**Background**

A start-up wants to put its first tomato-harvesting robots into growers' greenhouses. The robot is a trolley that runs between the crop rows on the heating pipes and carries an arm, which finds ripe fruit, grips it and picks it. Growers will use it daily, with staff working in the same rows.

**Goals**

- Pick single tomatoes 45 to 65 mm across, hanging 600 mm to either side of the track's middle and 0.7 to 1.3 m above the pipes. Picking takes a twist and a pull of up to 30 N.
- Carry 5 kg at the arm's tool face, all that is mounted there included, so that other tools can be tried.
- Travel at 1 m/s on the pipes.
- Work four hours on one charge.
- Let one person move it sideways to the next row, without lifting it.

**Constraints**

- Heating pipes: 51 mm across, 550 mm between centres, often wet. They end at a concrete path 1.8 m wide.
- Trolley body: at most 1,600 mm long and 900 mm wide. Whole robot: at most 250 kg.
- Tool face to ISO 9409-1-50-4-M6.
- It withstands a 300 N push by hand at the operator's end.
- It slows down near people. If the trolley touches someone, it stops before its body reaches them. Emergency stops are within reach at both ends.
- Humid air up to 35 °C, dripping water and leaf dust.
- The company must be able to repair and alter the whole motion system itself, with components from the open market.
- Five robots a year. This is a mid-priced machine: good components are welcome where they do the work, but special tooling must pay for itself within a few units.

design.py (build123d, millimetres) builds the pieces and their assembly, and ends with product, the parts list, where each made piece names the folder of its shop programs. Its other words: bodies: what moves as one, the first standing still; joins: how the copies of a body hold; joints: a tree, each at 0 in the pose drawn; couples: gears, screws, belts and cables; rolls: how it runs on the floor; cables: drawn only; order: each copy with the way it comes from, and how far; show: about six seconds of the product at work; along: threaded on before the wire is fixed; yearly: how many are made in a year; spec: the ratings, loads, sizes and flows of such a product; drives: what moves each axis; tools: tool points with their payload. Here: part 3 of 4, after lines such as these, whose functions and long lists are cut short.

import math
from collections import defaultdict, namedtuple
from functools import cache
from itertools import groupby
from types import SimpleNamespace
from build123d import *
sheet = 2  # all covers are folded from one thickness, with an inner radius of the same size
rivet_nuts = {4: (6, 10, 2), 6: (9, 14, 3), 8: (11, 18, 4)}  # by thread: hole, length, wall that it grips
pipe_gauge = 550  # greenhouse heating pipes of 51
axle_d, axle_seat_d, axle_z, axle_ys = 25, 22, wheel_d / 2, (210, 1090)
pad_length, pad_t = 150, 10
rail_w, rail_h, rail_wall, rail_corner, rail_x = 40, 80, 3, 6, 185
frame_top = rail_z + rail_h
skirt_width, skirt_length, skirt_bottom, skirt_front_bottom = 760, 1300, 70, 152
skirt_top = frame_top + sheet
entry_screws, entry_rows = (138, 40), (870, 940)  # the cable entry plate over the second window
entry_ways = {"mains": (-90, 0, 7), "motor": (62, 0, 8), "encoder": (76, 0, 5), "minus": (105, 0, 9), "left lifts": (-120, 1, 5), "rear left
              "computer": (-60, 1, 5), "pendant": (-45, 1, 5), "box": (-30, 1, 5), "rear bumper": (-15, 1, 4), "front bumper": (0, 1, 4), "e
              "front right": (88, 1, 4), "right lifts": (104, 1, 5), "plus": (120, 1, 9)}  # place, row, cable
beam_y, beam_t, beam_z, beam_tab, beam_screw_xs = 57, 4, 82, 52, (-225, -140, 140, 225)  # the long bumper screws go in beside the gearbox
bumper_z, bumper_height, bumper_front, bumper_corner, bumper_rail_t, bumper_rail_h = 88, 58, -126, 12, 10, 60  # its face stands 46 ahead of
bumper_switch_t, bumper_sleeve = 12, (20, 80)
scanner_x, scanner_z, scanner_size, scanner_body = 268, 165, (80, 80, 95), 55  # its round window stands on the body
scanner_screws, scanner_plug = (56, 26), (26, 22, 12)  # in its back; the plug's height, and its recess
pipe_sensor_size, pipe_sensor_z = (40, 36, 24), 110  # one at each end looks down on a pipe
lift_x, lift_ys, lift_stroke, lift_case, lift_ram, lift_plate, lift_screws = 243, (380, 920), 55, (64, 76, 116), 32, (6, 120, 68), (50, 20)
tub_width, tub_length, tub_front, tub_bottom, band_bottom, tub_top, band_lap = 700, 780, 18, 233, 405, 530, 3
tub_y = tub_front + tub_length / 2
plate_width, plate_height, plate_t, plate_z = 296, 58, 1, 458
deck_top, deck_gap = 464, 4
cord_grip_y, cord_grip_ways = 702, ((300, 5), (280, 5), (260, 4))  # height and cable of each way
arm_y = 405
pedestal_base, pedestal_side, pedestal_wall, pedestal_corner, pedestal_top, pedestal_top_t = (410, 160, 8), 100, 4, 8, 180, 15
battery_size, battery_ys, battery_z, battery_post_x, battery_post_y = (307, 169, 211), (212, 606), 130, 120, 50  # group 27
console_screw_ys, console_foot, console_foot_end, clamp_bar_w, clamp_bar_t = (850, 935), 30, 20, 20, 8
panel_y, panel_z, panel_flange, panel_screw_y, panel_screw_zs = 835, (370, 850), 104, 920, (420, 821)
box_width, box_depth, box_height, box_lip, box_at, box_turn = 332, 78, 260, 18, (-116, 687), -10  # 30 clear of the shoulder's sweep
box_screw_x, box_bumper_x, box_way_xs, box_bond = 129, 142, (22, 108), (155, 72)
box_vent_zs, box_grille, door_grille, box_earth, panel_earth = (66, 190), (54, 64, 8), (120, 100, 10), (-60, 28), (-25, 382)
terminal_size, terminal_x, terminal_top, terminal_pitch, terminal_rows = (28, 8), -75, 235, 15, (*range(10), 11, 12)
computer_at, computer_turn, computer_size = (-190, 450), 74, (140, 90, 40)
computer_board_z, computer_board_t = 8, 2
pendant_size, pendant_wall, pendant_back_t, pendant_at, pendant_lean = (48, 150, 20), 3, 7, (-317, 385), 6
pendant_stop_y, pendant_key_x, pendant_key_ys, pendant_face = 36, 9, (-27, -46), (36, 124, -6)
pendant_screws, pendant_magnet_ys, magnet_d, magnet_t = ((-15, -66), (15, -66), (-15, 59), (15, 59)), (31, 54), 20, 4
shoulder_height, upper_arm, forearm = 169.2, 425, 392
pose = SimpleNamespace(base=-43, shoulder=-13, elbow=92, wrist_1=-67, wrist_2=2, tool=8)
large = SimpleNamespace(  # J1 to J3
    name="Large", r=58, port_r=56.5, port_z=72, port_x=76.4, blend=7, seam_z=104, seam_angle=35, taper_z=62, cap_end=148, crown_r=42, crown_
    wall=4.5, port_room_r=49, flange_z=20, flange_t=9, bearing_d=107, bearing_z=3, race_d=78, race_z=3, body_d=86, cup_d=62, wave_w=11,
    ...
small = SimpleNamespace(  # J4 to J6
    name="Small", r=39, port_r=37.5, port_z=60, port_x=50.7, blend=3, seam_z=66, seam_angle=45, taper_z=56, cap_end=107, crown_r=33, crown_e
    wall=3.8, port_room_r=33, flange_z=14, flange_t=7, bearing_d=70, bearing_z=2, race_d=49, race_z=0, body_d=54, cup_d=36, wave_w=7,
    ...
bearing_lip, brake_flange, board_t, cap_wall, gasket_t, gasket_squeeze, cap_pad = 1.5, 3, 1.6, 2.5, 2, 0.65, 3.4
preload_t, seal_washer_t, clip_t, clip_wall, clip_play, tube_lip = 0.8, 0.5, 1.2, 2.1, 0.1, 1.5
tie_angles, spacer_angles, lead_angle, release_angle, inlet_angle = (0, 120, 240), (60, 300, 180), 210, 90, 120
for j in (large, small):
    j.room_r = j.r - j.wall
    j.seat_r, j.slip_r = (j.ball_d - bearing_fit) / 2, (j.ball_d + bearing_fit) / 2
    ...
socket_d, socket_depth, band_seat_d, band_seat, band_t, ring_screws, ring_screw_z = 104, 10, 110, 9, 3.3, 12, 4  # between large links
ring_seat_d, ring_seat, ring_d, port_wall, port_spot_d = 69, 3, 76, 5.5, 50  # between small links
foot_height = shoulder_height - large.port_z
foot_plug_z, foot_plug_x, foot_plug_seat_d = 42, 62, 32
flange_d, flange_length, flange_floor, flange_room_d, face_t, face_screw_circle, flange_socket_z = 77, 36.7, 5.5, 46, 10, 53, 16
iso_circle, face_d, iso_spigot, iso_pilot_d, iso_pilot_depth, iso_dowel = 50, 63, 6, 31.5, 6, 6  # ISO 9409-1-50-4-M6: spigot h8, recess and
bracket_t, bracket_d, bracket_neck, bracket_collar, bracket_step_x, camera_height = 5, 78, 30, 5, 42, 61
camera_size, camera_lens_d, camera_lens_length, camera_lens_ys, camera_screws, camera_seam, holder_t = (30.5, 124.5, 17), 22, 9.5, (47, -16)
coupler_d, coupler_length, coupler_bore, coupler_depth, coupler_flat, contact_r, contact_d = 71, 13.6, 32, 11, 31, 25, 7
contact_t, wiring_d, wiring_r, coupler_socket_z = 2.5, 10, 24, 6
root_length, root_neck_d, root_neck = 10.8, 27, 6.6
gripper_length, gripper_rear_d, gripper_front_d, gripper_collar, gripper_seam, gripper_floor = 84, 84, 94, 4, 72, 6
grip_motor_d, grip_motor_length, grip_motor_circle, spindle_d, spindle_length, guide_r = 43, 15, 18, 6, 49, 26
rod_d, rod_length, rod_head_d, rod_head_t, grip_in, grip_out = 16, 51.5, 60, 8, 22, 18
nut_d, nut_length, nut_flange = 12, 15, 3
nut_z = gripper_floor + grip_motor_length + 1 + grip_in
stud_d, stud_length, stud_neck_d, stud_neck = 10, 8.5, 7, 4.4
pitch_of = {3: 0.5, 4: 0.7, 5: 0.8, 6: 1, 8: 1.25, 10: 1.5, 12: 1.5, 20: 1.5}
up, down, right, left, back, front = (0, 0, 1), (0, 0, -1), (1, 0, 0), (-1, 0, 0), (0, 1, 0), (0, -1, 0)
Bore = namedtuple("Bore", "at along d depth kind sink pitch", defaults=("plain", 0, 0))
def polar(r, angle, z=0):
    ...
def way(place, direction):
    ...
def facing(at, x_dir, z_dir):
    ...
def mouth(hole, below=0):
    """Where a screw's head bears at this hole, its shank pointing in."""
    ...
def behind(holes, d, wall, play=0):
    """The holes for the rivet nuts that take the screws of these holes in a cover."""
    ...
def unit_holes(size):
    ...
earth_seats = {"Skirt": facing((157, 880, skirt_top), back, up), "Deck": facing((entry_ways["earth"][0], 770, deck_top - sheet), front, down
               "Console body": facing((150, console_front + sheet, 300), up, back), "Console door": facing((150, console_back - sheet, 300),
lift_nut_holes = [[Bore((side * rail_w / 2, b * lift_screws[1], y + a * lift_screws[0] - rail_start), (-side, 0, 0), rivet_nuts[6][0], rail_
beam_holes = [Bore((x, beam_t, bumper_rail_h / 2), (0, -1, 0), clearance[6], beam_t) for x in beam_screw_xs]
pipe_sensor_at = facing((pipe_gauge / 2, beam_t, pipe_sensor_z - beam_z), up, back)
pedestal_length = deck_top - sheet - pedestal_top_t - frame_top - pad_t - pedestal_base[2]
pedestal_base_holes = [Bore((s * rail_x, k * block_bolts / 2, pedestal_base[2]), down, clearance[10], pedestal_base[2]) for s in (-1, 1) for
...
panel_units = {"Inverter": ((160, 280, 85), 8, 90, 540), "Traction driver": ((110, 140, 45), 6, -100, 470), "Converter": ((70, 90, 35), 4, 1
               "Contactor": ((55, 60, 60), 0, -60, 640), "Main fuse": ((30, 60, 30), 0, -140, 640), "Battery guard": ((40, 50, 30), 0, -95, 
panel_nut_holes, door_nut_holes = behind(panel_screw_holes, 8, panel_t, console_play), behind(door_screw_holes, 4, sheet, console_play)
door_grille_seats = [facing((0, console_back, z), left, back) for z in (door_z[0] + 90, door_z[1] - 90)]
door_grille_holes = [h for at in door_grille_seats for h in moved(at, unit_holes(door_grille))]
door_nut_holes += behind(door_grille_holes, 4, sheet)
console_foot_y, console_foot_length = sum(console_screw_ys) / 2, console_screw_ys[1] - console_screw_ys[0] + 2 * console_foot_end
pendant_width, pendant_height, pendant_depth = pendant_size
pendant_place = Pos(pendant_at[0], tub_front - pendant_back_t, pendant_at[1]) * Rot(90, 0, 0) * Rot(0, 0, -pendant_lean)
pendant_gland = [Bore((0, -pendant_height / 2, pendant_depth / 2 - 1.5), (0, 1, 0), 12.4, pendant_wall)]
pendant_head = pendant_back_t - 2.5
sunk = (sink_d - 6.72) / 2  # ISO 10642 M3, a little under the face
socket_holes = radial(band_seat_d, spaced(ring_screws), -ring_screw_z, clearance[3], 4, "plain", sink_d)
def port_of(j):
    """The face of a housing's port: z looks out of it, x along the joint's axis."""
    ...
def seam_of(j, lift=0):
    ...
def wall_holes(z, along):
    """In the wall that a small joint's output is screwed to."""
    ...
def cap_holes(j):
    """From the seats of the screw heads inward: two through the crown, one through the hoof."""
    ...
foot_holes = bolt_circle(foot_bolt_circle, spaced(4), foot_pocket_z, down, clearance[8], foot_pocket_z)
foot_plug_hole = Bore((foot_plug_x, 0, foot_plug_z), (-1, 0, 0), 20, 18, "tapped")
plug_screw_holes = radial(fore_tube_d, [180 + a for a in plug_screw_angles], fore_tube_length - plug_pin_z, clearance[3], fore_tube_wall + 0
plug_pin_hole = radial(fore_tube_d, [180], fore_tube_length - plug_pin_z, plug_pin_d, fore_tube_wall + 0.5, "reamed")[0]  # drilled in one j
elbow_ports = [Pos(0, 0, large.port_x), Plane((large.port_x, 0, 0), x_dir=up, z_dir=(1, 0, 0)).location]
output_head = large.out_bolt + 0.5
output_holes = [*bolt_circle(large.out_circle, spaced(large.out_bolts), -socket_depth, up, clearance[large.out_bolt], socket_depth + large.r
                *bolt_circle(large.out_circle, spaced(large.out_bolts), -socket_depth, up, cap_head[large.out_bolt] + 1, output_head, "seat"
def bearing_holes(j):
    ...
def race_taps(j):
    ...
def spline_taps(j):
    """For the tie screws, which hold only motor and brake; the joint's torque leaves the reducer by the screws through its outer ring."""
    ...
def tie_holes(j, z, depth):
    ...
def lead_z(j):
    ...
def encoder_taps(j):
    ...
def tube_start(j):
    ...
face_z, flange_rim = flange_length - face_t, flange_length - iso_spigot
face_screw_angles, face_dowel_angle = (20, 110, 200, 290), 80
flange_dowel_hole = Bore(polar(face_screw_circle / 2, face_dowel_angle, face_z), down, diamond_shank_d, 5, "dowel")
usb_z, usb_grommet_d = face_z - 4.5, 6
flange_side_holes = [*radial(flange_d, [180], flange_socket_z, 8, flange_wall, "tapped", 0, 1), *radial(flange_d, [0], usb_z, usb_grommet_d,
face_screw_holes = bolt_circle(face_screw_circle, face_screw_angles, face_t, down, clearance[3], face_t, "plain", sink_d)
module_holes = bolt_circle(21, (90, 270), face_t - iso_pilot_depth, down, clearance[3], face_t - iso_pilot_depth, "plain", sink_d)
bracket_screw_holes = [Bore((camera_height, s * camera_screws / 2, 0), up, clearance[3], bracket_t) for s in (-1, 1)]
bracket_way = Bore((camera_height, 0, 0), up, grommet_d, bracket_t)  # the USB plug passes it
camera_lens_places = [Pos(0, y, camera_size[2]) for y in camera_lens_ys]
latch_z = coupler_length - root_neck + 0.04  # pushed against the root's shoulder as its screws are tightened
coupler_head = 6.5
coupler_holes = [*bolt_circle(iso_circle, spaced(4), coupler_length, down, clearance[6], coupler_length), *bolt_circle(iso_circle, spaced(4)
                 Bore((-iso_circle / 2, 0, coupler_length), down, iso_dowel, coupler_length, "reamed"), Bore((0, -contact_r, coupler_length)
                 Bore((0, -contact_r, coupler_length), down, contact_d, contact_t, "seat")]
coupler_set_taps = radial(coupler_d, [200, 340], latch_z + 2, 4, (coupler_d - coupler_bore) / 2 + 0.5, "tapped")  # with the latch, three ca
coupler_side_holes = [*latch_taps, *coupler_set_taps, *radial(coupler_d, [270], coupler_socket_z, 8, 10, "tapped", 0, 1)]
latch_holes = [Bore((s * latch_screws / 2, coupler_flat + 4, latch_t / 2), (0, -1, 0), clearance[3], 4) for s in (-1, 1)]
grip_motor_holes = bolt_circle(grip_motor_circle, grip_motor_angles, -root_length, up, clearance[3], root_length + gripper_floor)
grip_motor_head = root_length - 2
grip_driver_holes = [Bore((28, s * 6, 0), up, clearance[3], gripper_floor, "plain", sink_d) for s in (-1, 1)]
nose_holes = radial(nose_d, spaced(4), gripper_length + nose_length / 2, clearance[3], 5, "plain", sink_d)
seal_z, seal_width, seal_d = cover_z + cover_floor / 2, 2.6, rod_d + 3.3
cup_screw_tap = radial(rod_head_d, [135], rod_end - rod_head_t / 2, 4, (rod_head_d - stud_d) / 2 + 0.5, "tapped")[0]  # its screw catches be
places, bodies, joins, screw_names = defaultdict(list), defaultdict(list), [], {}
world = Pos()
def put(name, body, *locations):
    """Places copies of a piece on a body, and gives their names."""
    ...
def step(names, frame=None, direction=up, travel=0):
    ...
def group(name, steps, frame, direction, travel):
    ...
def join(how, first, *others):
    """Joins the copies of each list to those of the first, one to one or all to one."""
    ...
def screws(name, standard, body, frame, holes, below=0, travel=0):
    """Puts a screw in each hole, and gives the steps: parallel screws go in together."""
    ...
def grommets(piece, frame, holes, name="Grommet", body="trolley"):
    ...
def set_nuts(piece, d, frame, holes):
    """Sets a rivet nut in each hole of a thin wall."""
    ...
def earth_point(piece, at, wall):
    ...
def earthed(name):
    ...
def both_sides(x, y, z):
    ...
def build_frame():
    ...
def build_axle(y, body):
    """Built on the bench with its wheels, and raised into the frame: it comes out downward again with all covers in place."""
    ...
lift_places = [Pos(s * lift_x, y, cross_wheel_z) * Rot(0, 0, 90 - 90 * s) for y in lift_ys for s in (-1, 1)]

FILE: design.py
def build_lifts():
    steps = [s for k, at in enumerate(places["Frame rail"]) for s in set_nuts(f"Frame rail-{k + 1}", 6, at, lift_nut_holes[k])]
    for k, at in enumerate(lift_places, 1):
        unit = put("Lift case", "trolley", at) + put("Lift ram", f"lift {k}", at) + put("Cross wheel", f"cross wheel {k}", at * Rot(90, 0, 0))
        steps += [step(unit, at, right, 150), *screws("Lift screw", "ISO4762 M6x16", "trolley", at, lift_holes)]
    return steps


def build_batteries():
    steps = []
    for y in battery_ys:
        tray, strap = Pos(0, y, battery_z - sheet), Pos(0, y, skirt_top)
        steps += [step(put("Battery tray", "trolley", tray), world, up, 320), *screws("Tray screw", "ISO7380 M6x16", "trolley", tray, [h for h in tray_holes if h.at[1]])]
        hoop = put("Battery strap", "trolley", strap)
        pad = join("glue", hoop, put("Strap pad", "trolley", strap * Pos(0, 0, strap_rise)))
        steps += [step(put("Battery", "trolley", Pos(0, y, battery_z)), world, up, 320), *group(hoop[0] + " with pad", [step(hoop), step(pad, world, down, 130)], world, up, 220)]
        steps += screws("Tray screw", "ISO7380 M6x16", "trolley", strap, strap_holes)
    posts = [at for y in battery_ys for at in both_sides(battery_post_x, y + battery_post_y, battery_z + battery_size[2])]
    covers = join("press", ["Battery-1", "Battery-1", "Battery-2"], put("Post cover", "trolley", *posts[:3]))
    fuse = join("press", ["Battery-2"], put("Post fuse", "trolley", posts[3]))  # its clamp is tightened on the plus post
    return steps + [step(covers + fuse, world, up, 40)]

def build_pedestal():
    at = Pos(0, arm_y, frame_top + pad_t)
    base, column = put("Pedestal base", "trolley", at), put("Pedestal column", "trolley", at * Pos(0, 0, pedestal_base[2]))
    top = put("Pedestal top", "trolley", at * Pos(0, 0, pedestal_base[2] + pedestal_length))
    join("weld", column, base, top)
    dowels = join("press", top, put("Foot dowel", "trolley", *[places["Pedestal top"][0] * mouth(h, 10) for h in pedestal_dowel_holes]))
    return group("pedestal", [step(base), step(column, world, up, 50), step(top, world, up, 50), step(dowels, world, up, 30)], world, up, 250) + screws("Pedestal screw", "ISO4762 M10x20", "trolley", at, pedestal_base_holes)


def build_bumper(end, beam):
    profile, at = end * facing((skirt_width / 2, bumper_y - bumper_rail_t - bumper_switch_t, bumper_z), front, left), end * Pos(0, beam_y, beam_z)
    rail = put("Bumper rail", "trolley", end * facing((-skirt_width / 2, bumper_y - bumper_rail_t / 2, beam_z + bumper_rail_h / 2), back, right))
    sleeves = join("glue", rail, put("Bumper sleeve", "trolley", *[at * mouth(h, beam_t + bumper_sleeve[1]) for h in beam_holes[:-1]]))  # the screws clamp them
    switch, foam = put("Bumper switch", "trolley", profile), put("Bumper", "trolley", profile)
    join("glue", switch, rail, foam)
    steps = group(foam[0] + " on its rail", [step(rail), step(sleeves, end, back, 30), step(switch, end, front, 30), step(foam, end, front, 30)], end, front, 150)
    steps += screws("Bumper screw", "ISO4762 M6x90", "trolley", at, beam_holes[:-1]) + grommets(beam, at, beam_holes[-1:])
    seat = at * pipe_sensor_at
    return steps + [step(put("Pipe sensor", "trolley", seat), world, down, 80), *screws("Pipe sensor screw", "ISO7380 M4x6", "trolley", seat, unit_holes(pipe_sensor_size))]


def build_covers():
    skirt = [step(put("Skirt", "trolley", skirt_place)), *set_nuts("Skirt-1", 4, world, entry_nut_holes), *earthed("Skirt")]
    for end in ends:
        skirt += [step(put("Laser scanner", "trolley", end * Pos(scanner_x, 0, scanner_z)), end, front, 100), *screws("Sensor screw", "ISO7380 M5x10", "trolley", end, scanner_holes[:-1])]
        skirt += grommets("Skirt-1", end, scanner_holes[-1:])
    shims = put("Skirt shim", "trolley", *[facing(Vector(h.at) + Vector(h.along) * sheet, up, h.along) for h in skirt_screw_holes])
    steps = [*group("skirt", skirt, world, up, 450), step(shims, world, down, 100), *screws("Skirt screw", "ISO7380 M8x20", "trolley", world, sorted(skirt_screw_holes, key=lambda h: h.along))]
    steps += [step(put("Entry plate", "trolley", world), world, up, 50), *cover_screws(world, entry_holes), *build_bumper(ends[0], "Beam-1"), *build_bumper(ends[1], "Beam-2")]
    wall, band = put("Tub wall", "trolley", tub_place), put("Tub band", "trolley", band_place)
    steps += [step(wall, world, up, 300), step(band, world, up, 150), *screws("Tub screw", "ISO7380 M8x12", "trolley", world, tub_screw_holes), *build_deck()]
    plates = put("Name plate", "trolley", facing((0, tub_front, plate_z), right, front), facing((-tub_width / 2, tub_y, plate_z - 6), front, left))
    clip = put("Cable ring", "trolley", facing((tub_width / 2 - sheet, 205, tub_top - 32), up, left) * Rot(0, 0, 90))
    join("glue", band, plates, clip)
    return steps + [step(plates[:1], world, front, 100), step(plates[1:], world, left, 100), step(clip, world, up, 100)]


def build_console():
    body, hood = put("Console body", "trolley", world), put("Console hood", "trolley", world)
    join("weld", body, hood)  # TIG, ground flush
    steps = [step(body), *earthed("Console body"), step(hood, world, left, 450)]
    for names, h in zip((["Key switch"], ["Charge gauge"], ["Charge socket"], ["Stop collar", "Stop button"]), hood_holes):
        at = hood_face * Pos(h.at)
        steps += [step([put(name, "trolley", at)[0] for name in names], at, up, 40), step(put("Panel nut", "trolley", at * Pos(0, 0, -sheet - 8)), at, down, 25)]
    bars = put("Clamp bar", "trolley", *both_sides(rail_x, console_foot_y, skirt_top + sheet))
    steps = [*group("console", steps, world, up, 400), step(bars, world, back, 200), *screws("Console screw", "ISO7380 M6x25", "trolley", world, console_holes, -clamp_bar_t)]
    panel = [step(put("Console panel", "trolley", world)), *set_nuts("Console panel-1", 8, world, panel_nut_holes), *earth_point("Console panel-1", panel_wall * Pos(panel_earth), panel_t)]
    for name, (size, _, x, z) in panel_units.items():
        at = panel_wall * Pos(x, z)
        panel += [step(put(name, "trolley", at), at, up, 150), *screws("Unit screw", "ISO7380 M4x8", "trolley", at, unit_holes(size))]
    steps += [{"group": "power panel", "steps": panel}, {"put": ["@power panel"], "path": [[0, 0, -115], [0, 500, 0]]}]
    door = [step(put("Console door", "trolley", world)), *set_nuts("Console door-1", 4, world, door_nut_holes), *earthed("Console door")]
    door += [step(put("Door grille", "trolley", *door_grille_seats), world, back, 30), *cover_screws(world, door_grille_holes)]
    return steps + screws("Panel screw", "ISO7380 M8x20", "trolley", world, panel_screw_holes) + group("door", door, world, back, 400) + cover_screws(world, door_screw_holes)


def cover_screws(frame, holes):
    return screws("Cover screw", "ISO7380 M4x12", "trolley", frame, holes)


box_bond_seat = box_place * facing((box_bond[0], sheet, box_bond[1]), down, back)


def build_box():
    body = put("Box body", "trolley", box_place)
    steps = [step(body), *set_nuts(body[0], 4, box_place, box_nut_holes), *earth_point(body[0], box_place * box_wall * Pos(box_earth), sheet)]
    steps += [step(put("Box plate", "trolley", world), world, down, 30), *cover_screws(box_place, box_foot_holes)]
    for name, hole in zip(("Mains gland", "Gland"), box_ways):
        steps += [step(put(name, "trolley", box_place * mouth(hole)), world, down, 30), step(put(name + " nut", "trolley", box_place * Pos(*hole.at[:2], sheet)), world, up, 30)]
    for name, (size, at) in box_units.items():
        unit = put(name, "trolley", box_place * box_wall * at)
        if name == "Signal module":
            unit += put("Terminal block", "trolley", *[box_place * facing((terminal_x, sheet + 4, z), right, front) for z in terminal_zs])
        steps += [step(unit, box_place, left if name == "Signal module" else front, 200), *cover_screws(box_place * box_wall * at, unit_holes(size))]
    cover = put("Box cover", "trolley", box_place)
    bumpers = join("glue", cover, put("Box bumper", "trolley", *[box_place * facing((s * box_bumper_x, 20, box_height), right, down) for s in (-1, 1)]))
    fitted = [step(cover), *set_nuts(cover[0], 4, box_place, behind(box_grille_holes, 4, sheet)), step(put("Box grille", "trolley", *[box_place * at for at in box_grille_seats]), box_place, right, 30)]
    fitted += cover_screws(box_place, box_grille_holes) + screws("Box screw", "ISO7380 M4x12", "trolley", box_place, [box_bond_hole])
    fitted += [step(put(name, "trolley", box_bond_seat * Pos(0, 0, z)), box_place, back, 20) for name, z in (("Earth lug", 0), ("Earth nut", 0.8))]
    steps += group("box cover", fitted, box_place, front, 130) + screws("Box screw", "ISO7380 M4x12", "trolley", box_place, box_cover_holes)
    return steps + [step(bumpers, world, up, 20), *grommets(cover[0], box_place, box_side_ways)]


def build_deck():
    steps = [step(put("Deck", "trolley", deck_place)), *set_nuts("Deck-1", 4, world, deck_nut_holes), *earthed("Deck"), *grommets("Deck-1", world, [deck_way_hole], "Deck grommet")]
    steps = [*group("deck", steps, world, up, 200), step(put("Hatch", "trolley", world), world, up, 150), *group("control box", build_box(), world, up, 150), *cover_screws(world, hatch_holes + box_plate_holes)]
    lid = computer_place * Pos(0, 0, computer_size[2])
    board = lid * Pos(0, 0, computer_board_z + computer_board_t)
    computer = put("Vision computer", "trolley", computer_place) + put("Computer board", "trolley", lid)
    computer += put("Computer heat sink", "trolley", board * Pos(-5, 8)) + put("Computer ports", "trolley", board * Pos(-8, -42))
    return steps + [step(computer, world, up, 300), *cover_screws(computer_place, unit_holes(computer_size[1::-1]))]


def build_pendant():
    at, stop = pendant_place, pendant_place * Pos(0, pendant_stop_y, pendant_depth)
    shell, rear = put("Pendant shell", "trolley", at), put("Pendant back", "trolley", at)
    keypad = join("glue", shell, put("Keypad", "trolley", at * Pos(0, 0, pendant_depth - 1)))
    magnets = join("glue", rear, put("Magnet", "trolley", *[at * Pos(0, y, -pendant_back_t) for y in pendant_magnet_ys]))
    join("magnet", ["Tub band-1"], magnets)
    steps = [step(shell), step(keypad, at, up, 20), step(put("Stop collar", "trolley", stop) + put("Stop button", "trolley", stop), at, up, 40),
             step(put("Panel nut", "trolley", stop * Pos(0, 0, -pendant_wall - 8)), at, down, 40), step(put("Gland", "trolley", at * mouth(pendant_gland[0])), at, front, 30),
             {"put": put("Gland nut", "trolley", at * facing(Vector(pendant_gland[0].at) + Vector(0, pendant_wall), right, back)), "path": [list(way(at, (0, 6, 0))), list(way(at, (0, 0, -40)))]}, step(rear, at, down, 20), step(magnets, at, down, 20)]
    steps += screws("Pendant screw", "TAPPING 2.9x9.5", "trolley", at, [Bore((x, y, pendant_head - pendant_back_t), up, 3, 0) for x, y in pendant_screws])
    return group("pendant", steps, at, up, 150)


foot_place = Pos(0, arm_y, deck_top)
shoulder_frame = foot_place * Rot(0, 0, pose.base)
upper_frame = shoulder_frame * Pos(0, 0, shoulder_height) * Rot(0, pose.shoulder, 0)
fore_frame = upper_frame * Pos(0, 0, upper_arm) * Rot(0, pose.elbow, 0)
wrist_offset = small.port_z + small.port_x
wrist_1_frame = fore_frame * Pos(0, -wrist_offset, forearm) * Rot(0, pose.wrist_1, 0)
wrist_2_frame = wrist_1_frame * Pos(0, 0, wrist_offset) * Rot(0, 0, pose.wrist_2)
tool_frame = wrist_2_frame * facing((small.port_z, 0, 0), up, right) * Rot(0, 0, pose.tool)
face_frame = tool_frame * Pos(0, 0, face_z)
bracket_frame = tool_frame * Pos(0, 0, flange_length)
coupler_frame = bracket_frame * Pos(0, 0, bracket_t)
gripper_frame = coupler_frame * Pos(0, 0, coupler_length)
elbow_place = fore_frame * Rot(0, 0, -90)

# Each joint: its size, the bodies that carry its housing and its output, and the frames of these two
Joint = namedtuple("Joint", "name size case_body out_body case out")
arm = [
    Joint("J1", large, "shoulder", "trolley", shoulder_frame * facing((0, 0, foot_height), front, up), foot_place * Pos(0, 0, foot_height)),
    Joint("J2", large, "upper arm", "shoulder", upper_frame * facing((0, -large.port_x, 0), up, front), shoulder_frame * facing((0, -large.port_x, shoulder_height), up, front)),
    Joint("J3", large, "upper arm", "forearm", upper_frame * facing((0, -large.port_x, upper_arm), down, front), fore_frame * facing((0, -large.port_x, 0), up, front)),
    Joint("J4", small, "forearm", "wrist 1", fore_frame * facing((0, -small.port_z, forearm), down, back), wrist_1_frame * facing((0, small.port_x, 0), down, back)),
    Joint("J5", small, "wrist 1", "wrist 2", wrist_1_frame * facing((0, 0, small.port_z), back, down), wrist_2_frame * facing((0, 0, -small.port_x), left, down)),
    Joint("J6", small, "wrist 2", "tool", wrist_2_frame * facing((small.port_z, 0, 0), down, left), tool_frame * facing((0, 0, 0), right, down)),
]


def build_module(joint):
    """Motor, reducer, brake, encoders and board as one cartridge, which goes into the housing from the output end."""
    j, case, out, rotor = joint.size, joint.case, joint.out, joint.name + " rotor"
    fixed, spinning, driven = (lambda name, at=frame, body=body: put(f"{j.name} {name}", body, at) for body, frame in ((joint.case_body, case), (rotor, case), (joint.out_body, out)))
    housing, shaft = fixed("motor housing"), spinning("rotor shaft")
    balls = [fixed("bearing outer ring", case * Pos(0, 0, z)) + spinning("bearing inner ring", case * Pos(0, 0, z)) for z in (j.motor_z, j.shield_z - bearing_lip)]
    stator, magnets, cam, disc, race = fixed("stator"), spinning("rotor"), spinning("wave generator"), spinning("brake disc"), driven("inner race")
    tube, shield = driven("cable tube", out * Pos(0, 0, tube_start(j))), fixed("rear shield")
    join("glue", housing, stator)  # epoxy, since warm aluminium would let go of a press fit
    join("glue", shaft, magnets)
    join("press", housing, balls[0][:1])  # the rear outer ring slides, and the wave washer loads both bearings
    bush = join("press", shaft, spinning("tube bush"), cam, disc, balls[0][1:], balls[1][1:])
    spacer_at = [case * Pos(polar(j.spacer_r, a, j.brake_z)) for a in spacer_angles]
    steps = [step(housing), step(balls[0], case, up, 60), {"put": fixed("retaining ring", case * Pos(0, 0, j.clip_z)), "in_place": "opened"}, step(stator, case, up, 60)]
    steps += group(rotor, [step(shaft), step(magnets, case, up, 80), step(bush, case, up, 20)], case, up, 90)
    steps += [step(balls[1], case, up, 50), step(fixed("preload washer", case * Pos(0, 0, j.shield_z - bearing_lip + j.ball_w)), case, up, 50), step(shield, case, up, 50)]
    steps += [step(cam, case, down, 30), step(fixed("outer race") + race + fixed("circular spline") + driven("flexspline"), case, down, 60)]
    steps += [step(fixed("brake") + disc, case, up, 40), *screws(f"{j.name} tie screw", f"ISO4762 M{j.tie}x{j.tie_length}", joint.case_body, case, tie_holes(j, j.brake_z + brake_flange, 0))]
    steps += [step(join("glue", shaft, spinning("motor encoder")), case, up, 20), step(join("glue", race, tube), case, up, 150), step(put(f"{j.name} spacer", joint.case_body, *spacer_at), case, up, 40)]
    steps += [step(fixed("drive board", case * Pos(0, 0, j.board_z)), case, up, 30), step(put(f"{j.name} cap post", joint.case_body, *[at * Pos(0, 0, j.spacer + board_t) for at in spacer_at[:2]]), case, up, 30)]
    steps += screws("Board screw", "ISO4762 M3x8", joint.case_body, spacer_at[2], [Bore((0, 0, j.spacer + board_t), down, 3, 0)])
    steps += [step(driven("output encoder", case), case, up, 30), *screws("Encoder set screw", "ISO4026 M3x4", joint.out_body, case, encoder_taps(j), 0.5)]
    if j is small:
        steps += [step(join("press", race, put("Diamond pin", joint.out_body, out * facing((j.out_circle / 2, 0, j.race_z), right, down))), case, down, 20)]  # all pins go in with retaining compound
    steps = group(joint.name + " module", steps, case, down, 190)
    return steps + screws(f"{j.name} race screw", f"ISO4762 M{j.bolt}x{j.bolt_length}", joint.case_body, case, bearing_holes(j), j.bolt + 0.5)


def build_cap(joint):
    j, case = joint.size, joint.case
    cap = put(f"{j.name} cap", joint.case_body, case)
    gasket = join("glue", cap, put(f"{j.name} gasket", joint.case_body, case * seam_of(j, -gasket_squeeze).location))
    steps = [step(gasket, case, up, 110), step(cap, case, up, 110)]
    for name, length, holes in (("Crown screw", 8, cap_holes(j)[:2]), (f"{j.name} hoof screw", j.hoof_screw, cap_holes(j)[2:])):
        steps += [step(put("Seal washer", joint.case_body, *[case * mouth(h) for h in holes]), case, -Vector(holes[0].along), 20)]
        steps += screws(name, f"ISO7380 M3x{length}", joint.case_body, case, holes, -seal_washer_t)
    return steps


def build_large_joint(joint):
    """The diamond pin is pressed into the output flange while that lies flat on the anvil, and only slides into the reducer."""
    steps = [step(put("Large housing", joint.case_body, joint.case)), *build_module(joint)]
    flange = put("Output flange", joint.out_body, joint.out)
    pin = join("press", flange, put("Diamond pin", joint.out_body, joint.out * Pos(large.out_circle / 2, 0, large.race_z)))
    steps += group(joint.name + " flange", [step(flange), step(pin, joint.out, up, 20)], joint.out, down, 30)
    return steps + screws("Output screw", "ISO4762 M6x16", joint.out_body, joint.out, output_holes[: large.out_bolts], output_head) + build_cap(joint)


def close_socket(body, face, link):
    """The ring of screws that holds a spigot in a large socket, and the rubber band that is stretched over them."""
    steps = screws("Ring screw", "ISO10642 M3x10", body, face, socket_holes, sunk, 16)
    return steps + [{"put": join("press", [link], put("Band", body, face * Pos(0, 0, -band_seat))), "in_place": "opened"}]  # held by its own stretch


def build_wall(name, body, at, face, pins=()):
    """A piece that is screwed to a small joint's output through its wall; face looks at that output. Its diamond pins are pressed in first, on the bench."""
    piece = put(name, body, at)
    pinned = [step(join("press", piece, put("Diamond pin", body, pin)), pin, up, 30) for pin in pins]
    steps = group(piece[0] + " with ring", [step(piece), *pinned, step(put("Gap ring", body, face * Pos(0, 0, -ring_seat)), face, up, 20)], face, down, 120)
    return steps + screws("Wall screw", "ISO4762 M4x12", body, face, wall_holes(-port_wall, up)[:-1], 0, 16)


def build_arm():
    j1, j2, j3 = arm[:3]
    socket = foot_place * mouth(foot_plug_hole)
    steps = group("foot", [step(put("Foot", "trolley", foot_place)), step(put("Arm socket", "trolley", socket), socket, up, 40)], world, up, 300)
    steps += screws("Foot screw", "ISO4762 M8x30", "trolley", foot_place, foot_holes, 0, 90) + [step(put("Arm plug", "trolley", socket), socket, up, 60)]
    steps += group("J1", build_large_joint(j1), j1.case, up, 200) + close_socket("trolley", j1.out, "Foot-1")
    steps += group("J2", build_large_joint(j2), j2.case, up, 200) + close_socket("shoulder", j1.case * port_of(large), "Large housing-1")
    port = j2.case * port_of(large)
    steps += [step(put("Upper tube", "upper arm", port * Pos(0, 0, -socket_depth)), port, up, 100), *close_socket("upper arm", port, "Large housing-2")]
    steps += group("J3", build_large_joint(j3), port, up, 100) + close_socket("upper arm", j3.case * port_of(large), "Large housing-3")
    steps += [step(put("Elbow", "forearm", elbow_place), j3.case, down, 150), *close_socket("forearm", elbow_place * elbow_ports[1], "Elbow-1")]
    port, wall = elbow_place * elbow_ports[0], arm[3].case * port_of(small)
    tube, plug_at = put("Fore tube", "forearm", port * Pos(0, 0, -socket_depth)), wall * facing((0, 0, 0), right, down)
    plug = join("glue", tube, put("Fore plug", "forearm", plug_at))
    dowel = join("press", plug, put("Diamond pin", "forearm", plug_at * Pos(small.out_circle / 2, 0, 0)))
    tube_at = places["Fore tube"][0]
    pin_at = tube_at * mouth(plug_pin_hole, 10.2)
    pinned = [step(join("press", plug, put("Large dowel", "forearm", pin_at)), pin_at, up, 20), *screws("Ring screw", "ISO10642 M3x10", "forearm", tube_at, plug_screw_holes, sunk)]
    steps += group("forearm tube", [step(tube), step(plug, port, up, 40), *pinned, step(dowel, port, up, 20)], port, up, 100) + close_socket("forearm", port, "Elbow-1")
    for joint in arm[3:]:
        steps += build_wall("Small housing", joint.case_body, joint.case, joint.case * port_of(small)) + build_module(joint) + build_cap(joint)
    return steps + build_wall("Tool flange", "tool", tool_frame, arm[5].out, [tool_frame * Pos(flange_dowel_hole.at) * Rot(0, 0, face_dowel_angle)])


flange_socket, coupler_socket = tool_frame * mouth(flange_side_holes[0]), coupler_frame * mouth(coupler_side_holes[-1])


def build_gripper():
    at, motor = gripper_frame, gripper_frame * Pos(0, 0, gripper_floor)
    body = put("Gripper body", "tool", at)
    rod, nut = put("Push rod", "rod", at * Pos(0, 0, nut_z + nut_flange)), put("Spindle nut", "rod", at * Pos(0, 0, nut_z))
    steps = [step(body), step(put("Grip motor", "tool", motor) + put("Spindle", "spindle", motor) + nut, at, up, 110), *screws("Grip motor screw", "ISO4762 M3x12", "tool", at, grip_motor_holes, grip_motor_head)]
    # The motor's screws are tightened last, with the rod run in, so that the spindle lines up with the cover
    steps += [step(put("Grip driver", "tool", motor), at, up, 110), *screws("Grip driver screw", "ISO10642 M3x10", "tool", at, grip_driver_holes, sunk)]
    steps += [step(join("press", body, put("Guide pin", "tool", at * Pos(0, guide_r, 0.5))), at, up, 110), step(join("glue", body, put("Contact block", "tool", at * Pos(0, -contact_r))), at, down, 30)]
    cover = [step(put("Gripper cover", "tool", at)), {"put": put("Rod seal", "tool", at * Pos(0, 0, seal_z)), "in_place": "opened"}]
    steps += group("gripper front", cover, at, up, 80) + screws("Nose screw", "ISO10642 M3x8", "tool", at, nose_holes, sunk)
    cup_at, rod_at = at * Pos(0, 0, gripper_length), places["Push rod"][0]
    cup, insert = put("Soft cup", "tool", cup_at), put("Cup insert", "rod", cup_at)
    join("overmould", cup, insert)
    join("press", body, cup)  # the collar is stretched over the barb
    steps += [step(rod, at, up, 70), *group("cup", [step(insert), step(cup, at, up, 60)], at, up, 60)]  # the rod is threadlocked on its nut; the cup comes off by one set screw
    return steps + screws("Cup screw", "ISO4026 M4x25", "rod", rod_at, [cup_screw_tap], (rod_head_d - stud_neck_d) / 2 - 25, 32)


def build_tool():
    at = tool_frame
    face, coupler = put("Tool face", "tool", face_frame), put("Coupler", "tool", coupler_frame)
    steps = [step(put("Tool socket", "tool", flange_socket), flange_socket, up, 40)]
    steps += group("tool face", [step(face), step(put("Tool module", "tool", face_frame), at, down, 20), *screws("Module screw", "ISO10642 M3x8", "tool", face_frame, module_holes, sunk)], at, up, 40)
    steps += screws("Face screw", "ISO10642 M3x16", "tool", face_frame, face_screw_holes, sunk)
    steps += [step(join("press", face, put("Tool dowel", "tool", face_frame * Pos(-iso_circle / 2, 0, face_t - 6))), at, up, 50), step(put("Camera bracket", "tool", bracket_frame), at, up, 50)]
    block = join("glue", coupler, put("Contact block", "tool", gripper_frame * Pos(0, -contact_r, -contact_t)))
    steps += group("wired coupler", [step(coupler), step(put("Tool socket", "tool", coupler_socket), coupler_socket, up, 40), step(block, at, up, 30)], at, up, 50)
    steps += screws("Coupler screw", "ISO4762 M6x20", "tool", coupler_frame, coupler_holes[:4], coupler_head) + group("gripper", build_gripper(), at, up, 60)
    latch = coupler_frame * Pos(0, 0, latch_z)
    steps += [step(put("Latch", "tool", latch), at, back, 50), *screws("Latch screw", "ISO7380 M3x8", "tool", latch, latch_holes)]
    steps += screws("Coupler set screw", "ISO4026 M4x20", "tool", coupler_frame, coupler_set_taps, (coupler_d - root_neck_d) / 2 - 20)
    holder = bracket_frame * Pos(camera_height, 0, bracket_t)
    camera = put("Camera", "tool", holder * Pos(0, 0, holder_t)) + put("Camera lens", "tool", *[holder * Pos(0, 0, holder_t) * lens for lens in camera_lens_places])
    steps += [step(put("Camera holder", "tool", holder), at, right, 60), step(camera, at, back, 150), *screws("Camera screw", "ISO4762 M3x16", "tool", bracket_frame, bracket_screw_holes)]
    steps += grommets("Camera bracket-1", bracket_frame, [bracket_way], "Camera grommet", "tool") + grommets("Tool flange-1", at, flange_side_holes[1:], "Small grommet", "tool")
    return steps + [step(put("Tool plug", "tool", socket), socket, up, 40) for socket in (flange_socket, coupler_socket)]


order = build_frame() + build_axle(axle_ys[0], "front axle") + build_axle(axle_ys[1], "rear axle") + build_lifts() + build_batteries() + build_pedestal() + build_covers() + build_console()
order += build_arm() + build_tool() + build_pendant()


def copies(name, solid):
    return [at * solid for at in places[name]]


# ---- Cables
def route(body, frame, d, *corners):
    """A cable's way through corners, each rounded to a little over three diameters."""
    points = [(frame * Pos(c)).position for c in corners]
    runs = [(b - a).normalized() for a, b in zip(points, points[1:])]
    out = [(points[0], runs[0])]
    for p, a, b in zip(points[1:], runs, runs[1:]):
        cut = 3.08 * d * math.tan(math.radians(a.get_angle(b)) / 2)
        out += [(p - a * cut, a), (p + b * cut, b)]
    return [[body, list(p), list(v)] for p, v in out + [(points[-1], runs[-1])]]


def backward(through):
    return [[body, at, [-v for v in along]] for body, at, along in through[::-1]]


def cable(d, through, finish="black rubber"):
    kept = [p for p, q in zip(through, through[1:]) if math.dist(p[1], q[1]) > 0.8]
    return {"d": d, "finish": finish, "through": kept + through[-1:]}


def wire(d, *corners, finish="black rubber", body="trolley", frame=world):
    return cable(d, route(body, frame, d, *corners), finish)


def socket_top(j):
    return j.board_z + board_t + j.plug_height


def through_tube(joint, d):
    """From the output's mouth along the joint's axis, where the harness twists, and over onto the board."""
    j = joint.size
    bend, dive = 3.1 * j.harness, math.radians(j.dive)
    top, corner = socket_top(j) + bend * (1 - math.cos(dive)) + 0.2, bend * (1 + math.tan(dive / 2))
    start = route(joint.out_body, joint.out, d, (0, 0, j.race_z + 3), (0, 0, j.flange_z))[:1]
    plug = polar(corner + (top - socket_top(j)) / math.tan(dive), inlet_angle, socket_top(j))
    return start + route(joint.case_body, joint.case, d, (0, 0, j.board_z - 5), (0, 0, top), polar(corner, inlet_angle, top), plug)


def to_port(joint, d):
    """From the board's rim down beside the motor and out through the port."""
    j = joint.size
    x, rim, z = j.room_r - j.harness / 2 - 2, j.board_d / 2 + j.harness / 2 + 1.5, socket_top(j) + j.harness / 2 + 0.2
    return route(joint.case_body, joint.case, d, (rim - 3.1 * j.harness, 0, z), (rim, 0, z), (x, 0, j.port_z), (j.port_x - 5, 0, j.port_z))


def motor_leads(joint):
    j = joint.size
    rim, out, top, on_case = j.body_d / 2 - j.lead / 2 - 1, j.board_d / 2 + 2 * j.lead, socket_top(j) + j.lead / 2 + 0.2, dict(body=joint.case_body, frame=joint.case)
    corners = [(j.stator_d / 2 - 4, lead_z(j)), (rim, lead_z(j)), (rim, j.brake_z + 2), (out, j.board_z - 3), (out, top)]  # in a braided sleeve
    phases = [*[polar(r, lead_angle, z) for r, z in corners], polar(j.plug_r, j.phase_angle, top)]
    release = [polar(j.brake_d / 2 + r, release_angle, j.board_z - z) for r, z in ((-2, 13), (4.5, 13), (4.5, 6.3))]
    return [wire(j.lead, *phases, finish="orange rubber", **on_case), wire(2, *release, finish="red rubber", **on_case)]

def arm_cables():
    j1, j2, j3, j4, j5, j6 = arm
    thick, thin = large.harness, small.harness
    elbow = route("forearm", elbow_place, 12, (large.port_x - 12, 0, 0), (0, 0, 0), (0, 0, forearm - 100))
    return [
        cable(thick, route("trolley", foot_place, thick, (foot_plug_x - 12, 0, foot_plug_z), (0, 0, foot_plug_z), (0, 0, foot_height - 20)) + through_tube(j1, thick)),
        cable(thick, to_port(j1, thick) + through_tube(j2, thick)),
        cable(thick, to_port(j2, thick) + backward(to_port(j3, thick))),
        cable(thin, backward(through_tube(j3, thin)) + elbow + backward(to_port(j4, thin))),
        cable(thin, backward(through_tube(j4, thin)) + backward(to_port(j5, thin))),
        cable(thin, backward(through_tube(j5, thin)) + backward(to_port(j6, thin))),
        cable(thin, backward(through_tube(j6, thin)) + route("tool", tool_frame, thin, (0, 0, 4), (0, 0, 10), (7, 0, face_z - 6))),
        *[lead for joint in arm for lead in motor_leads(joint)],
    ]


def tool_cables():
    plug_z, tool = flange_length + bracket_t + coupler_socket_z, dict(body="tool", frame=tool_frame)
    return [
        wire(2, (-14, 0, face_z - 4), (-14, 0, flange_socket_z), (6 - flange_d / 2, 0, flange_socket_z), **tool),
        wire(4.5, (-flange_d / 2 - 38, 0, flange_socket_z), (-98, 0, flange_socket_z), (-98, -42, 26), (-42, -96, plug_z), (0, -96, plug_z), (0, -coupler_d / 2 - 38, plug_z), **tool),
        wire(3, (camera_height, 0, flange_length + bracket_t + holder_t), (camera_height, 0, usb_z), (20, 0, usb_z), **tool),
        wire(1.4, (0, 6 - coupler_d / 2, coupler_socket_z), (0, -contact_r, coupler_socket_z), (0, -contact_r, coupler_length - contact_t), finish="red rubber", body="tool", frame=coupler_frame),
        wire(2, (0, -contact_r, contact_t), (0, -contact_r, 16), (22, -24, 16), (28, -11, 16), finish="red rubber", body="tool", frame=gripper_frame),
        wire(2, (28, 11, 14), (23, 22, 14), (10, 19, 14), finish="orange rubber", body="tool", frame=gripper_frame),
    ]


def entry(name, z):
    """A point above or below a cable's way through the entry plate."""
    x, row, _ = entry_ways[name]
    return (x, entry_rows[row], z)


def on_box(*points):
    return [tuple((box_place * Pos(p)).position) for p in points]


def on_computer(x, z):
    return tuple((computer_place * Pos(x, computer_size[0] / 2, z)).position)


def on_hood(x):
    return [tuple((hood_face * Pos(x, hood_holes[0].at[1], z)).position) for z in (-50, -18)]


def to_relay(name, z):
    (width, _, height), _, x, _ = panel_units["Safety relay"]
    way_x, face = entry_ways[name][0], panel_y + panel_t + height
    end_x = min(max(way_x, -x - width / 2), width / 2 - x)
    return [entry(name, z), (end_x, face if abs(end_x - way_x) < 5 else face - 7, z)]


power_lane, signal_lane, under_rail = 195, 175, 130  # heights at which cables run under the skirt, tied to the frame


def into_box(hole, top):
    inside = on_box((*hole.at[:2], top))[0]
    return [(*inside[:2], power_lane), inside]


def from_deck(x, y, grip, name):
    z, way_x = cord_grip_ways[grip][0], entry_ways[name][0]
    return [(x, y, z), (x, cord_grip_y, z), (way_x, cord_grip_y, z), (way_x, 740, signal_lane), entry(name, signal_lane)]


def from_side(x, y, z, name):
    """Down outside a frame rail, in under it, and along to the entry plate."""
    inside = math.copysign(rail_x - 33, x)
    return [(x, y, z), (x, y, under_rail), (inside, y, under_rail), (inside, y, signal_lane), (entry_ways[name][0], y, signal_lane), entry(name, signal_lane)]


def power_cables():
    post_z, over, x, red = battery_z + battery_size[2] + 12, 385, battery_post_x, dict(finish="red rubber")
    first, second = (y + battery_post_y for y in battery_ys)
    return [
        wire(9, (-x, first, post_z), (-x, first, over), (-x, second, over), (-x, second, post_z), **red),
        wire(9, (x, second + 40, post_z + 3), (x, 735, post_z + 3), (x, 735, power_lane), entry("plus", power_lane), entry("plus", 500), (140, 945, 640), (140, 869, 640), **red),
        wire(9, (x, first, post_z), (x, first, over), (90, 330, over), (90, 735, over), (90, 735, power_lane), (105, 800, power_lane), entry("minus", power_lane), entry("minus", 400)),
        wire(9, (125, 854, 655), (87, 854, 655), **red), wire(9, (33, 870, 650), (-10.5, 870, 650), **red), wire(9, (45.5, 855, 450), (-10.5, 855, 450)), wire(6, (70, 858, 610), (70, 858, 540), **red),
        wire(4, (140, 856, 670), (140, 856, 795), (114.5, 856, 795), **red), wire(4, (85, 856, 770), (85, 856, 700), (-110, 856, 700), (-110, 856, 725), **red), wire(4, (-140, 856, 680), (-140, 856, 725)),
        wire(8, entry("motor", 400), entry("motor", 157), finish="orange rubber"), wire(5, entry("encoder", 400), entry("encoder", 160)),
        wire(4, (130, 862, 670), (130, 862, 720), (130, 925, 760), (60, 935, 840), *on_hood(-3), **red), wire(4, (105, 870, 540), (105, 870, 600), (105, 955, 700), (40, 955, 840), *on_hood(3)),
        wire(7, entry("mains", 400), entry("mains", power_lane), *into_box(box_ways[0], 50)),
        wire(5, on_computer(20, 22), (-290, 512, deck_top + 22), *from_deck(-290, 512, 1, "computer"), entry("computer", 715), (-120, 915, 750), (-120, 874, 750)),
        *[wire(5, (s * lift_x, lift_ys[0] + lift_case[1] / 2, 200), (s * lift_x, lift_ys[1] - lift_case[1] / 2, 200)) for s in (-1, 1)],
        *[wire(5, (s * lift_x, lift_ys[1] + lift_case[1] / 2, 200), *from_side(s * lift_x, 985, 200, name), entry(name, 290), (to, 878, 340), (to, 878, 400)) for s, name, to in ((-1, "left lifts", 50), (1, "right lifts", 135))],
        cable(11, route("trolley", world, 11, *on_box((143, box_depth - 30, 128), (225, box_depth - 30, 128)), (130, 560, deck_top + 9), (190, 537, deck_top + 9)) + arm_cable_coil()
              + route("trolley", foot_place, 11, (foot_plug_x + 84, 0, foot_plug_z), (foot_plug_x + 74, 0, foot_plug_z))),
    ]


def arm_cable_coil():
    return [["trolley", [240 + 92 * math.cos(a), 440 + 92 * math.sin(a), deck_top + 9 + 13 * k / 8], [math.sin(a), -math.cos(a), 0.02]] for k in range(29) for a in [math.radians(90 - 45 * k)]]


def earth_wires():
    def lug(seat):
        return [tuple((seat * Pos(p)).position) for p in ((15, 0, 2), (24, 0, 2), (34, 0, 14))]

    def bond(first, second, *between):
        return wire(2.5, *lug(first), *between, *lug(second)[::-1], finish="green rubber")

    panel, box, console = panel_wall * Pos(panel_earth), box_place * box_wall * Pos(box_earth), earth_seats["Console body"]
    units = [wire(2.5, (15, 0, 2), (26, 0, 2), (50, 0, 12), (50, rise, 12), finish="green rubber", frame=seat) for seat, rise in ((panel, 18), (box, 22))]
    return units + [bond(box_bond_seat, box, *on_box((140, 20, 24), (-5, 20, 24))), bond(console, panel, (120, 855, 350), (-10, 855, 355)), bond(earth_seats["Console door"], console, (170, 940, 350), (170, 860, 350)),
                    bond(earth_seats["Skirt"], console, (157, 905, 300), (160, 860, 340)),
                    bond(earth_seats["Deck"], earth_seats["Skirt"], (entry_ways["earth"][0], 736, 185), entry("earth", 185), entry("earth", 265), (40, 920, 275), (150, 925, 275))]


def signal_cables():
    gland, strip_z, board_z, red = pendant_place * mouth(pendant_gland[0]), bumper_z + bumper_height / 2, computer_size[2] + computer_board_z + computer_board_t, dict(finish="red rubber")
    sag = [(-372, 19, 243), (-394, 76, 204), (-398, 201, 155), (-396, 282, 175), (-388, 332, 245), (-375, 420, 315), (-362, 520, 400)]
    pendant = route("trolley", gland, 5, (0, 0, -12), (0, 0, 24))
    pendant += [["trolley", list(p), list((Vector(b) - Vector(a)).normalized())] for a, p, b in zip([(-340, 4, 275), *sag], sag, [*sag[1:], (-360, 535, 480)])]
    pendant += route("trolley", world, 5, (-360, 535, 480), (-360, 535, 548), (-308, 540, 548), *from_deck(-308, 540, 0, "pendant"), *to_relay("pendant", 750))

    def from_end(name, end, x, start, lane, y_in, relay_z):
        """From a sensor at one end, along outside the frame rail."""
        corners = [tuple((end * Pos(p)).position) for p in (*start, (math.copysign(lane[0], x), 110, lane[1]))]
        return wire(4, *corners, *from_side(corners[-1][0], y_in, lane[1], name), *to_relay(name, relay_z))

    scanner_plug_z = scanner_z + scanner_plug[0]
    sensors = [from_end(name, ends[k], 1, [(scanner_x, -scanner_plug[2], scanner_plug_z), (scanner_x, 70, scanner_plug_z)], (290, 215), y_in, z)
               for name, k, y_in, z in (("front right", 0, 812, 800), ("rear left", 1, 997, 783))]
    sensors += [from_end(name, ends[k], 1, [(pipe_gauge / 2, beam_y + 16, z) for z in (pipe_sensor_z + 19, 175)], (298, 205), y_in, 768) for name, k, y_in in (("front pipe", 0, 800), ("rear pipe", 1, 1009))]
    rear = skirt_length - beam_y + bumper_rail_t
    return sensors + [
        wire(4, (0, bumper_y - bumper_rail_t, strip_z), entry("front bumper", strip_z), *to_relay("front bumper", 755)),
        wire(4, (0, rear + bumper_sleeve[1], strip_z), (0, rear - 40, strip_z), (-15, rear - 100, 130), entry("rear bumper", 130), *to_relay("rear bumper", 740)),
        wire(5, *to_relay("box", 765)[::-1], entry("box", power_lane), (-30, 800, power_lane), *into_box(box_ways[1], 55)),
        cable(5, pendant),
        wire(2, (-1, -63, 8.5), (-1, -55, 8.5), (-1, -40, 5), (0, pendant_stop_y - 8, 5), frame=pendant_place, **red), wire(2, (1, -63, 8.5), (1, -8, 8.5), (1, -8, pendant_depth - 1), frame=pendant_place),
        wire(3, (2, 890, 805), (120, 890, 805), *on_hood(hood_holes[3].at[0]), **red),
        wire(3, (2, 880, 750), (60, 880, 750), (60, 880, 670)), wire(3, (2, 900, 740), (22, 900, 740), (22, 900, 520), (55, 900, 520), (55, 884, 520)),
        wire(3, (2, 900, 790), (40, 900, 790), (40, 900, 830), *on_hood(hood_holes[0].at[0])), wire(3, (2, 855, 790), (75.5, 855, 790)),
        wire(3, (150, 860, 670), (150, 860, 810), *on_hood(hood_holes[1].at[0])),
        wire(3, (130, 847, 670), (130, 847, 742), (2.5, 847, 742), **red), wire(3, (-42.5, 847, 742), (-85, 847, 742)),
        wire(4, on_computer(32, 32), (-282, 526, deck_top + 32), *from_deck(-282, 526, 2, "CAN"), entry("CAN", 470), (100, 915, 470), (100, 884, 470), finish="grey rubber"),
        wire(5, *on_box((terminal_x - 25, 30, 170), (-186, 30, 170), (-186, -25, 140), (-167, -80, 100), (-75, -135, 88), (-35, -190, 80)), tuple((computer_place * Pos(25, 35, board_z)).position)),
        wire(5, *on_box((terminal_x - 25, 30, 105), (-186, 30, 105), (-186, -25, 95), (-140, -100, 76), (-70, -165, 70)), tuple((computer_place * Pos(0, 58, board_z + 2)).position)),
    ]


# ---- Pieces
def made(name, material, finish, **more):
    return {"folder": name.lower().replace(" ", "_"), "material": material, "finish": finish, **more}


def bought(name, grams=None, finish=None, **more):
    return {key: value for key, value in {"bought": name, "grams": grams, "finish": finish, **more}.items() if value}


def threads(holes):
    return [{"male": False, "d": h.d, "pitch": h.pitch or pitch_of[h.d], "from": list(h.at), "to": list(Vector(h.at) + Vector(h.along) * h.depth)} for h in holes]


def male(d, pitch, length, top=0):
    return [{"male": True, "d": d, "pitch": pitch, "from": [0, 0, top], "to": [0, 0, top - length]}]


def coupling_nut(d, pitch, length, top):
    return threads([Bore((0, 0, top - length), up, d, length, pitch=pitch)])


def rivet_nut_thread(d):
    _, length, start = rivet_nuts[d]
    return threads([Bore((0, 0, -start), down, d, length - start)])


def spacer_threads(length):
    return male(3, pitch_of[3], 5) + threads([Bore((0, 0, length), down, 3, 7.5)])


blue, white, grey, smoked = "#0b4cc4 paint", "#ecebe6 paint", "#77777a paint", "#6e5862 plastic"
panel_thread = male(16, 1, 18)
pillow, gearmotor = "pillow block bearing UCP205", "BLDC motor 24 V 400 W with brake, encoder and hollow-shaft bevel gearbox 20:1"
torque_bush, lift = "rubber-metal bush 10 x 30 x 16", "linear actuator with lifting wheel 63: motor 24 V 3 A, 1.5 kN, stroke 55, self-locking, with CAN driver and end switches"
signals, computer, stop = "I/O module, 16 inputs and 16 outputs, with plug-in terminals", "vision computer 19 V 30 W", "emergency stop button 16 mm, two break contacts"
camera, grip_motor = "stereo camera, 63 baseline, USB 3", "flat BLDC motor 24 V 30 W with thrust bearing, lead screw Tr6x1 and guided bronze nut"
reducer = [f"high-torque strain wave reducer size {size} 100:1 with crossed roller bearing and seal" for size in (25, 14)]
motor = ["frameless motor 48 V 470 W, 1.5 N m rated, 4.8 peak", "frameless motor 48 V 85 W, 0.27 N m rated, 0.85 peak"]
brake = [f"spring-applied friction brake {torque} N m, hollow shaft, released with 48 V and held off with 12 V" for torque in (2, 0.4)]
pieces = {
    "Frame rail": made("Frame rail", "mild steel S235", blue),
    "Cross tube": made("Cross tube", "mild steel S235", blue),
    "Bearing pad": made("Bearing pad", "mild steel S235", blue),
    "Post": made("Post", "mild steel S235", blue),
    "Post cap": made("Post cap", "mild steel S235", blue),
    "Beam": made("Beam", "mild steel S235", blue),
    "Motor plate": made("Motor plate", "mild steel S235", blue),
    "Torque lug": made("Torque lug", "mild steel S235", blue),
    "Torque bush": bought(torque_bush, 10, "black rubber", material="rubber"),
    "Torque bush sleeve": bought(torque_bush, 15, "zinc steel"),
    "Pedestal base": made("Pedestal base", "mild steel S235", blue),
    "Pedestal column": made("Pedestal column", "mild steel S235", blue),
    "Pedestal top": made("Pedestal top", "mild steel S235", blue),
    "Axle": made("Axle", "steel C45", "zinc steel"),
    "Wheel": made("Wheel", "acetal (POM)", "#c9ced3 plastic"),
    "Tyre": made("Tyre", "TPU", "dark grey rubber"),
    "Lift case": bought(lift, 1300, "aluminium"),
    "Lift ram": bought(lift, 600, "zinc steel"),
    "Cross wheel": bought(lift, 150, "dark grey rubber"),
    "Key": bought("parallel key DIN 6885 A 6x6x50", 13, "steel"),
    "Drive key": bought("parallel key DIN 6885 A 8x7x50", 21, "steel"),
    "Rivet nut M4": bought("steel rivet nut M4, knurled, flush head", 1, "zinc steel", threads=rivet_nut_thread(4)),
    "Rivet nut M6": bought("steel rivet nut M6, knurled, flush head", 4, "zinc steel", threads=rivet_nut_thread(6)),
    "Rivet nut M8": bought("steel rivet nut M8, knurled, flush head", 6, "zinc steel", threads=rivet_nut_thread(8)),
    "Wheel washer": bought("washer ISO 7093 M10", 12, "zinc steel"),
    "Pillow block": bought(pillow, 600, "dark green paint"),
    "Bearing insert": bought(pillow, 200, "steel", threads=threads(insert_holes)),
    "Gearmotor": bought(gearmotor, 6500, "dark grey paint", threads=threads(gearbox_taps)),
    "Gearmotor sleeve": bought(gearmotor, 700, "steel", threads=threads(sleeve_taps)),
    "Battery tray": made("Battery tray", "steel DC01", blue),
    "Battery strap": made("Battery strap", "steel DC01", blue),
    "Strap pad": bought("self-adhesive foam strip 28 x 5", 9, "black rubber", material="foam"),
    "Battery": bought("AGM battery 12 V 100 Ah group 27", 29000, "dark grey plastic"),
    "Post cover": bought("terminal cover for a battery post", 8, "black rubber", material="rubber"),
    "Post fuse": bought("covered battery post clamp with fuse 150 A, 10 kA", 110, "red plastic"),
    "Skirt": made("Skirt", "steel DC01", blue),
    "Skirt shim": bought("slotted shims 25 x 25 for M8, stacked to suit", 7, "stainless steel"),
    "Entry plate": bought("split cable entry plate with strain-relief inserts, IP54", 260, "black plastic"),
    "Pipe sensor": bought("optical distance switch 24 V, 30 to 150", 50, "black plastic"),
    "Laser scanner": bought("safety laser scanner 24 V, 270 degrees, 5 m, two safe outputs, IP65", 800, "yellow plastic", threads=threads(scanner_taps)),
    "Bumper rail": made("Bumper rail", "aluminium 6061-T6", "aluminium"),
    "Bumper sleeve": bought("aluminium spacer sleeve 20 x 80 for M6", 60, "aluminium"),
    "Bumper switch": bought("safety contact strip 760 x 58, two channels", 300, "black rubber"),
    "Bumper": made("Bumper", "foam", "black rubber"),
    "Tub wall": made("Tub wall", "steel DC01", blue),
    "Tub band": made("Tub band", "steel DC01", blue),
    "Deck": made("Deck", "steel DC01", blue),
    "Hatch": made("Hatch", "steel DC01", blue),
    "Box plate": made("Box plate", "steel DC01", blue),
    "Name plate": made("Name plate", "ABS", "white plastic"),
    "Grommet": bought("rubber cable grommet 16/12", 1, "black rubber", material="rubber"),
    "Deck grommet": bought("rubber cable grommet 60/54", 5, "black rubber", material="rubber"),
    "Earth stud": bought("STUD M4x12"),
    "Earth lug": bought("toothed ring terminal M4", 1, "nickel"),
    "Earth nut": bought("ISO4032 M4"),
    "Cord grip": bought("self-adhesive cord grip, hinged, for three cables", 20, "black plastic"),
    "Cable ring": bought("self-adhesive cable ring 30", 4, "white plastic"),
    "Console body": made("Console body", "steel DC01", blue),
    "Clamp bar": made("Clamp bar", "mild steel S235", "zinc steel"),
    "Console hood": made("Console hood", "steel DC01", blue),
    "Console panel": made("Console panel", "aluminium 5052-H32", "aluminium"),
    "Console door": made("Console door", "steel DC01", blue),
    "Key switch": bought("key switch 16 mm 24 V 3 A", 40, "black plastic", threads=panel_thread),
    "Charge gauge": bought("battery charge gauge 24 V", 70, "black plastic", threads=panel_thread),
    "Charge socket": bought("keyed charging socket 24 V 15 A with shutter", 25, "black plastic", threads=panel_thread),
    "Panel nut": bought("ISO4035 M16x1"),
    "Inverter": bought("sine inverter 24 V to 230 V 1.5 kW with fuse and 30 mA RCD", 3800, "aluminium"),
    "Traction driver": bought("BLDC traction driver 24 V 40 A with brake output and safe torque off", 700, "black paint"),
    "Converter": bought("DC converter 24 V to 19 V 6 A, fused", 300, "aluminium"),
    "Safety relay": bought("configurable safety relay 24 V, two channels, with timed outputs and speed monitor", 230, "yellow plastic"),
    "Contactor": bought("main contactor 24 V 150 A with mirror contact and precharge", 450, "black plastic"),
    "Main fuse": bought("covered fuse block with isolator: main fuse 125 A, branch fuses 20, 15, 10 and 3 A", 120, "black plastic"),
    "Battery guard": bought("key-switched battery guard 24 V 15 A with low-voltage cut-out and off-delay", 90, "black plastic"),
    "Door grille": bought("louvred filter grille 120 x 100, IP54", 90, "dark grey plastic"),
    "Box grille": bought("louvred filter grille 54 x 64, IP54", 25, "grey plastic"),
    "Mains gland": bought("GLAND M16", finish="nickel"),
    "Mains gland nut": bought("gland lock nut M16x1.5", 3, "nickel", threads=coupling_nut(16, 1.5, 3, 3)),
    "Box body": made("Box body", "steel DC01", white),
    "Box cover": made("Box cover", "steel DC01", "#dcdce6 paint"),
    "Signal module": bought(signals, 600, "grey plastic"),
    "Terminal block": bought(signals, 6, "#1f6b3c plastic"),
    "Arm supply": bought("power supply 230 V to 48 V 12 A, 20 A for 5 s, fused", 1500, "aluminium"),
    "Arm controller": bought("motion computer with CAN, safe 48 V cut-off and, behind it, a brake chopper", 800, "black paint"),
    "Box bumper": bought("FOOT 20x6", finish="white rubber"),
    "Vision computer": bought(computer, 470, "black plastic"),
    "Computer board": bought(computer, 80, "black plastic"),
    "Computer heat sink": bought(computer, 50, "black paint"),
    "Computer ports": bought(computer, 15, "steel"),
    "Pendant shell": made("Pendant shell", "PA12", "#4a4846 plastic"),
    "Pendant back": made("Pendant back", "PA12", "#4a4846 plastic"),
    "Keypad": bought("membrane keypad, four keys", 6, "black plastic"),
    "Stop collar": bought(stop, 20, "yellow plastic", threads=panel_thread),
    "Stop button": bought(stop, 10, "red plastic"),
    "Gland": bought("GLAND M12", finish="nickel"),
    "Gland nut": bought("gland lock nut M12x1.5", 2, "nickel", threads=coupling_nut(12, 1.5, 3, 3)),
    "Magnet": bought("MAGNET 20x4"),
    "Foot": made("Foot", "aluminium 6061-T6", white),
    "Foot dowel": bought("ISO2338 6x20"),
    "Arm socket": bought("keyed panel socket M20, 48 V 20 A with data pairs", 45, "white plastic", threads=male(20, 1.5, 12) + male(24, 1.5, 10, 27)),
    "Arm plug": bought("keyed plug with coupling nut, 48 V 20 A with data pairs", 70, "black plastic", threads=coupling_nut(24, 1.5, 9, 27)),
    "Output flange": made("Output flange", "aluminium 6061-T6", "aluminium"),
    "Diamond pin": bought("diamond locating pin, hardened, head 4 g6, shank 3 p6", 0.6, "steel"),
    "Band": made("Band", "rubber EPDM", "black rubber"),
    "Upper tube": made("Upper tube", "aluminium 6061-T6", grey),
    "Elbow": made("Elbow", "aluminium A356", white),
    "Fore tube": made("Fore tube", "aluminium 6061-T6", grey),
    "Fore plug": made("Fore plug", "aluminium 6061-T6", "aluminium"),
    "Seal washer": bought("NYLON M3", finish="black plastic"),
    "Gap ring": made("Gap ring", "acetal (POM)", "black plastic"),
    "Large housing": made("Large housing", "aluminium A356", white),
    "Large cap": made("Large cap", "PETG", smoked),
    "Large gasket": made("Large gasket", "foam", "dark grey rubber"),
    "Large motor housing": made("Large motor housing", "aluminium 6061-T6", "aluminium"),
    "Large rear shield": made("Large rear shield", "aluminium 6061-T6", "aluminium"),
    "Large rotor shaft": made("Large rotor shaft", "alloy steel 42CrMo4", "steel"),
    "Large cable tube": made("Large cable tube", "stainless steel 304", "stainless steel"),
    "Large drive board": made("Large drive board", "FR4", "green plastic"),
    "Large outer race": bought(reducer[0], 420, "steel"),
    "Large inner race": bought(reducer[0], 480, "steel", threads=threads(race_taps(large))),
    "Large circular spline": bought(reducer[0], 480, "steel", threads=threads(spline_taps(large))),
    "Large flexspline": bought(reducer[0], 60, "steel"),
    "Large wave generator": bought(reducer[0], 160, "steel"),
    "Large stator": bought(motor[0], 400, "copper"),
    "Large rotor": bought(motor[0], 115, "steel"),
    "Large bearing outer ring": bought("BEARING 6805"),
    "Large bearing inner ring": bought("BEARING 6805"),
    "Large brake": bought(brake[0], 180, "blackened steel"),
    "Large brake disc": bought(brake[0], 35, "steel"),
    "Large motor encoder": bought("two-track magnetic nonius disc on a cap, bore 25", 16, "blackened steel"),
    "Large output encoder": bought("two-track magnetic nonius disc on an aluminium hub, bore 18", 15, "blackened steel", threads=threads(encoder_taps(large))),
    "Large tube bush": bought("PTFE-lined plain bush 18 x 20 x 10, greased", 4, "bronze"),
    "Large retaining ring": bought("two-turn spiral retaining ring for a bore of 37", 2, "blackened steel"),
    "Large preload washer": bought("wave washer for bearing 6805, 2 high when free", 1, "blackened steel"),
    "Large spacer": bought("brass spacer M3x20 male-female", 4, "brass", threads=spacer_threads(large.spacer)),
    "Large cap post": bought("brass spacer M3x20 male-female", 4, "brass", threads=spacer_threads(large.post)),
    "Large dowel": bought("ISO2338 4x10"),
    "Small housing": made("Small housing", "aluminium A356", white),
    "Small cap": made("Small cap", "PETG", smoked),
    "Small gasket": made("Small gasket", "foam", "dark grey rubber"),
    "Small motor housing": made("Small motor housing", "aluminium 6061-T6", "aluminium"),
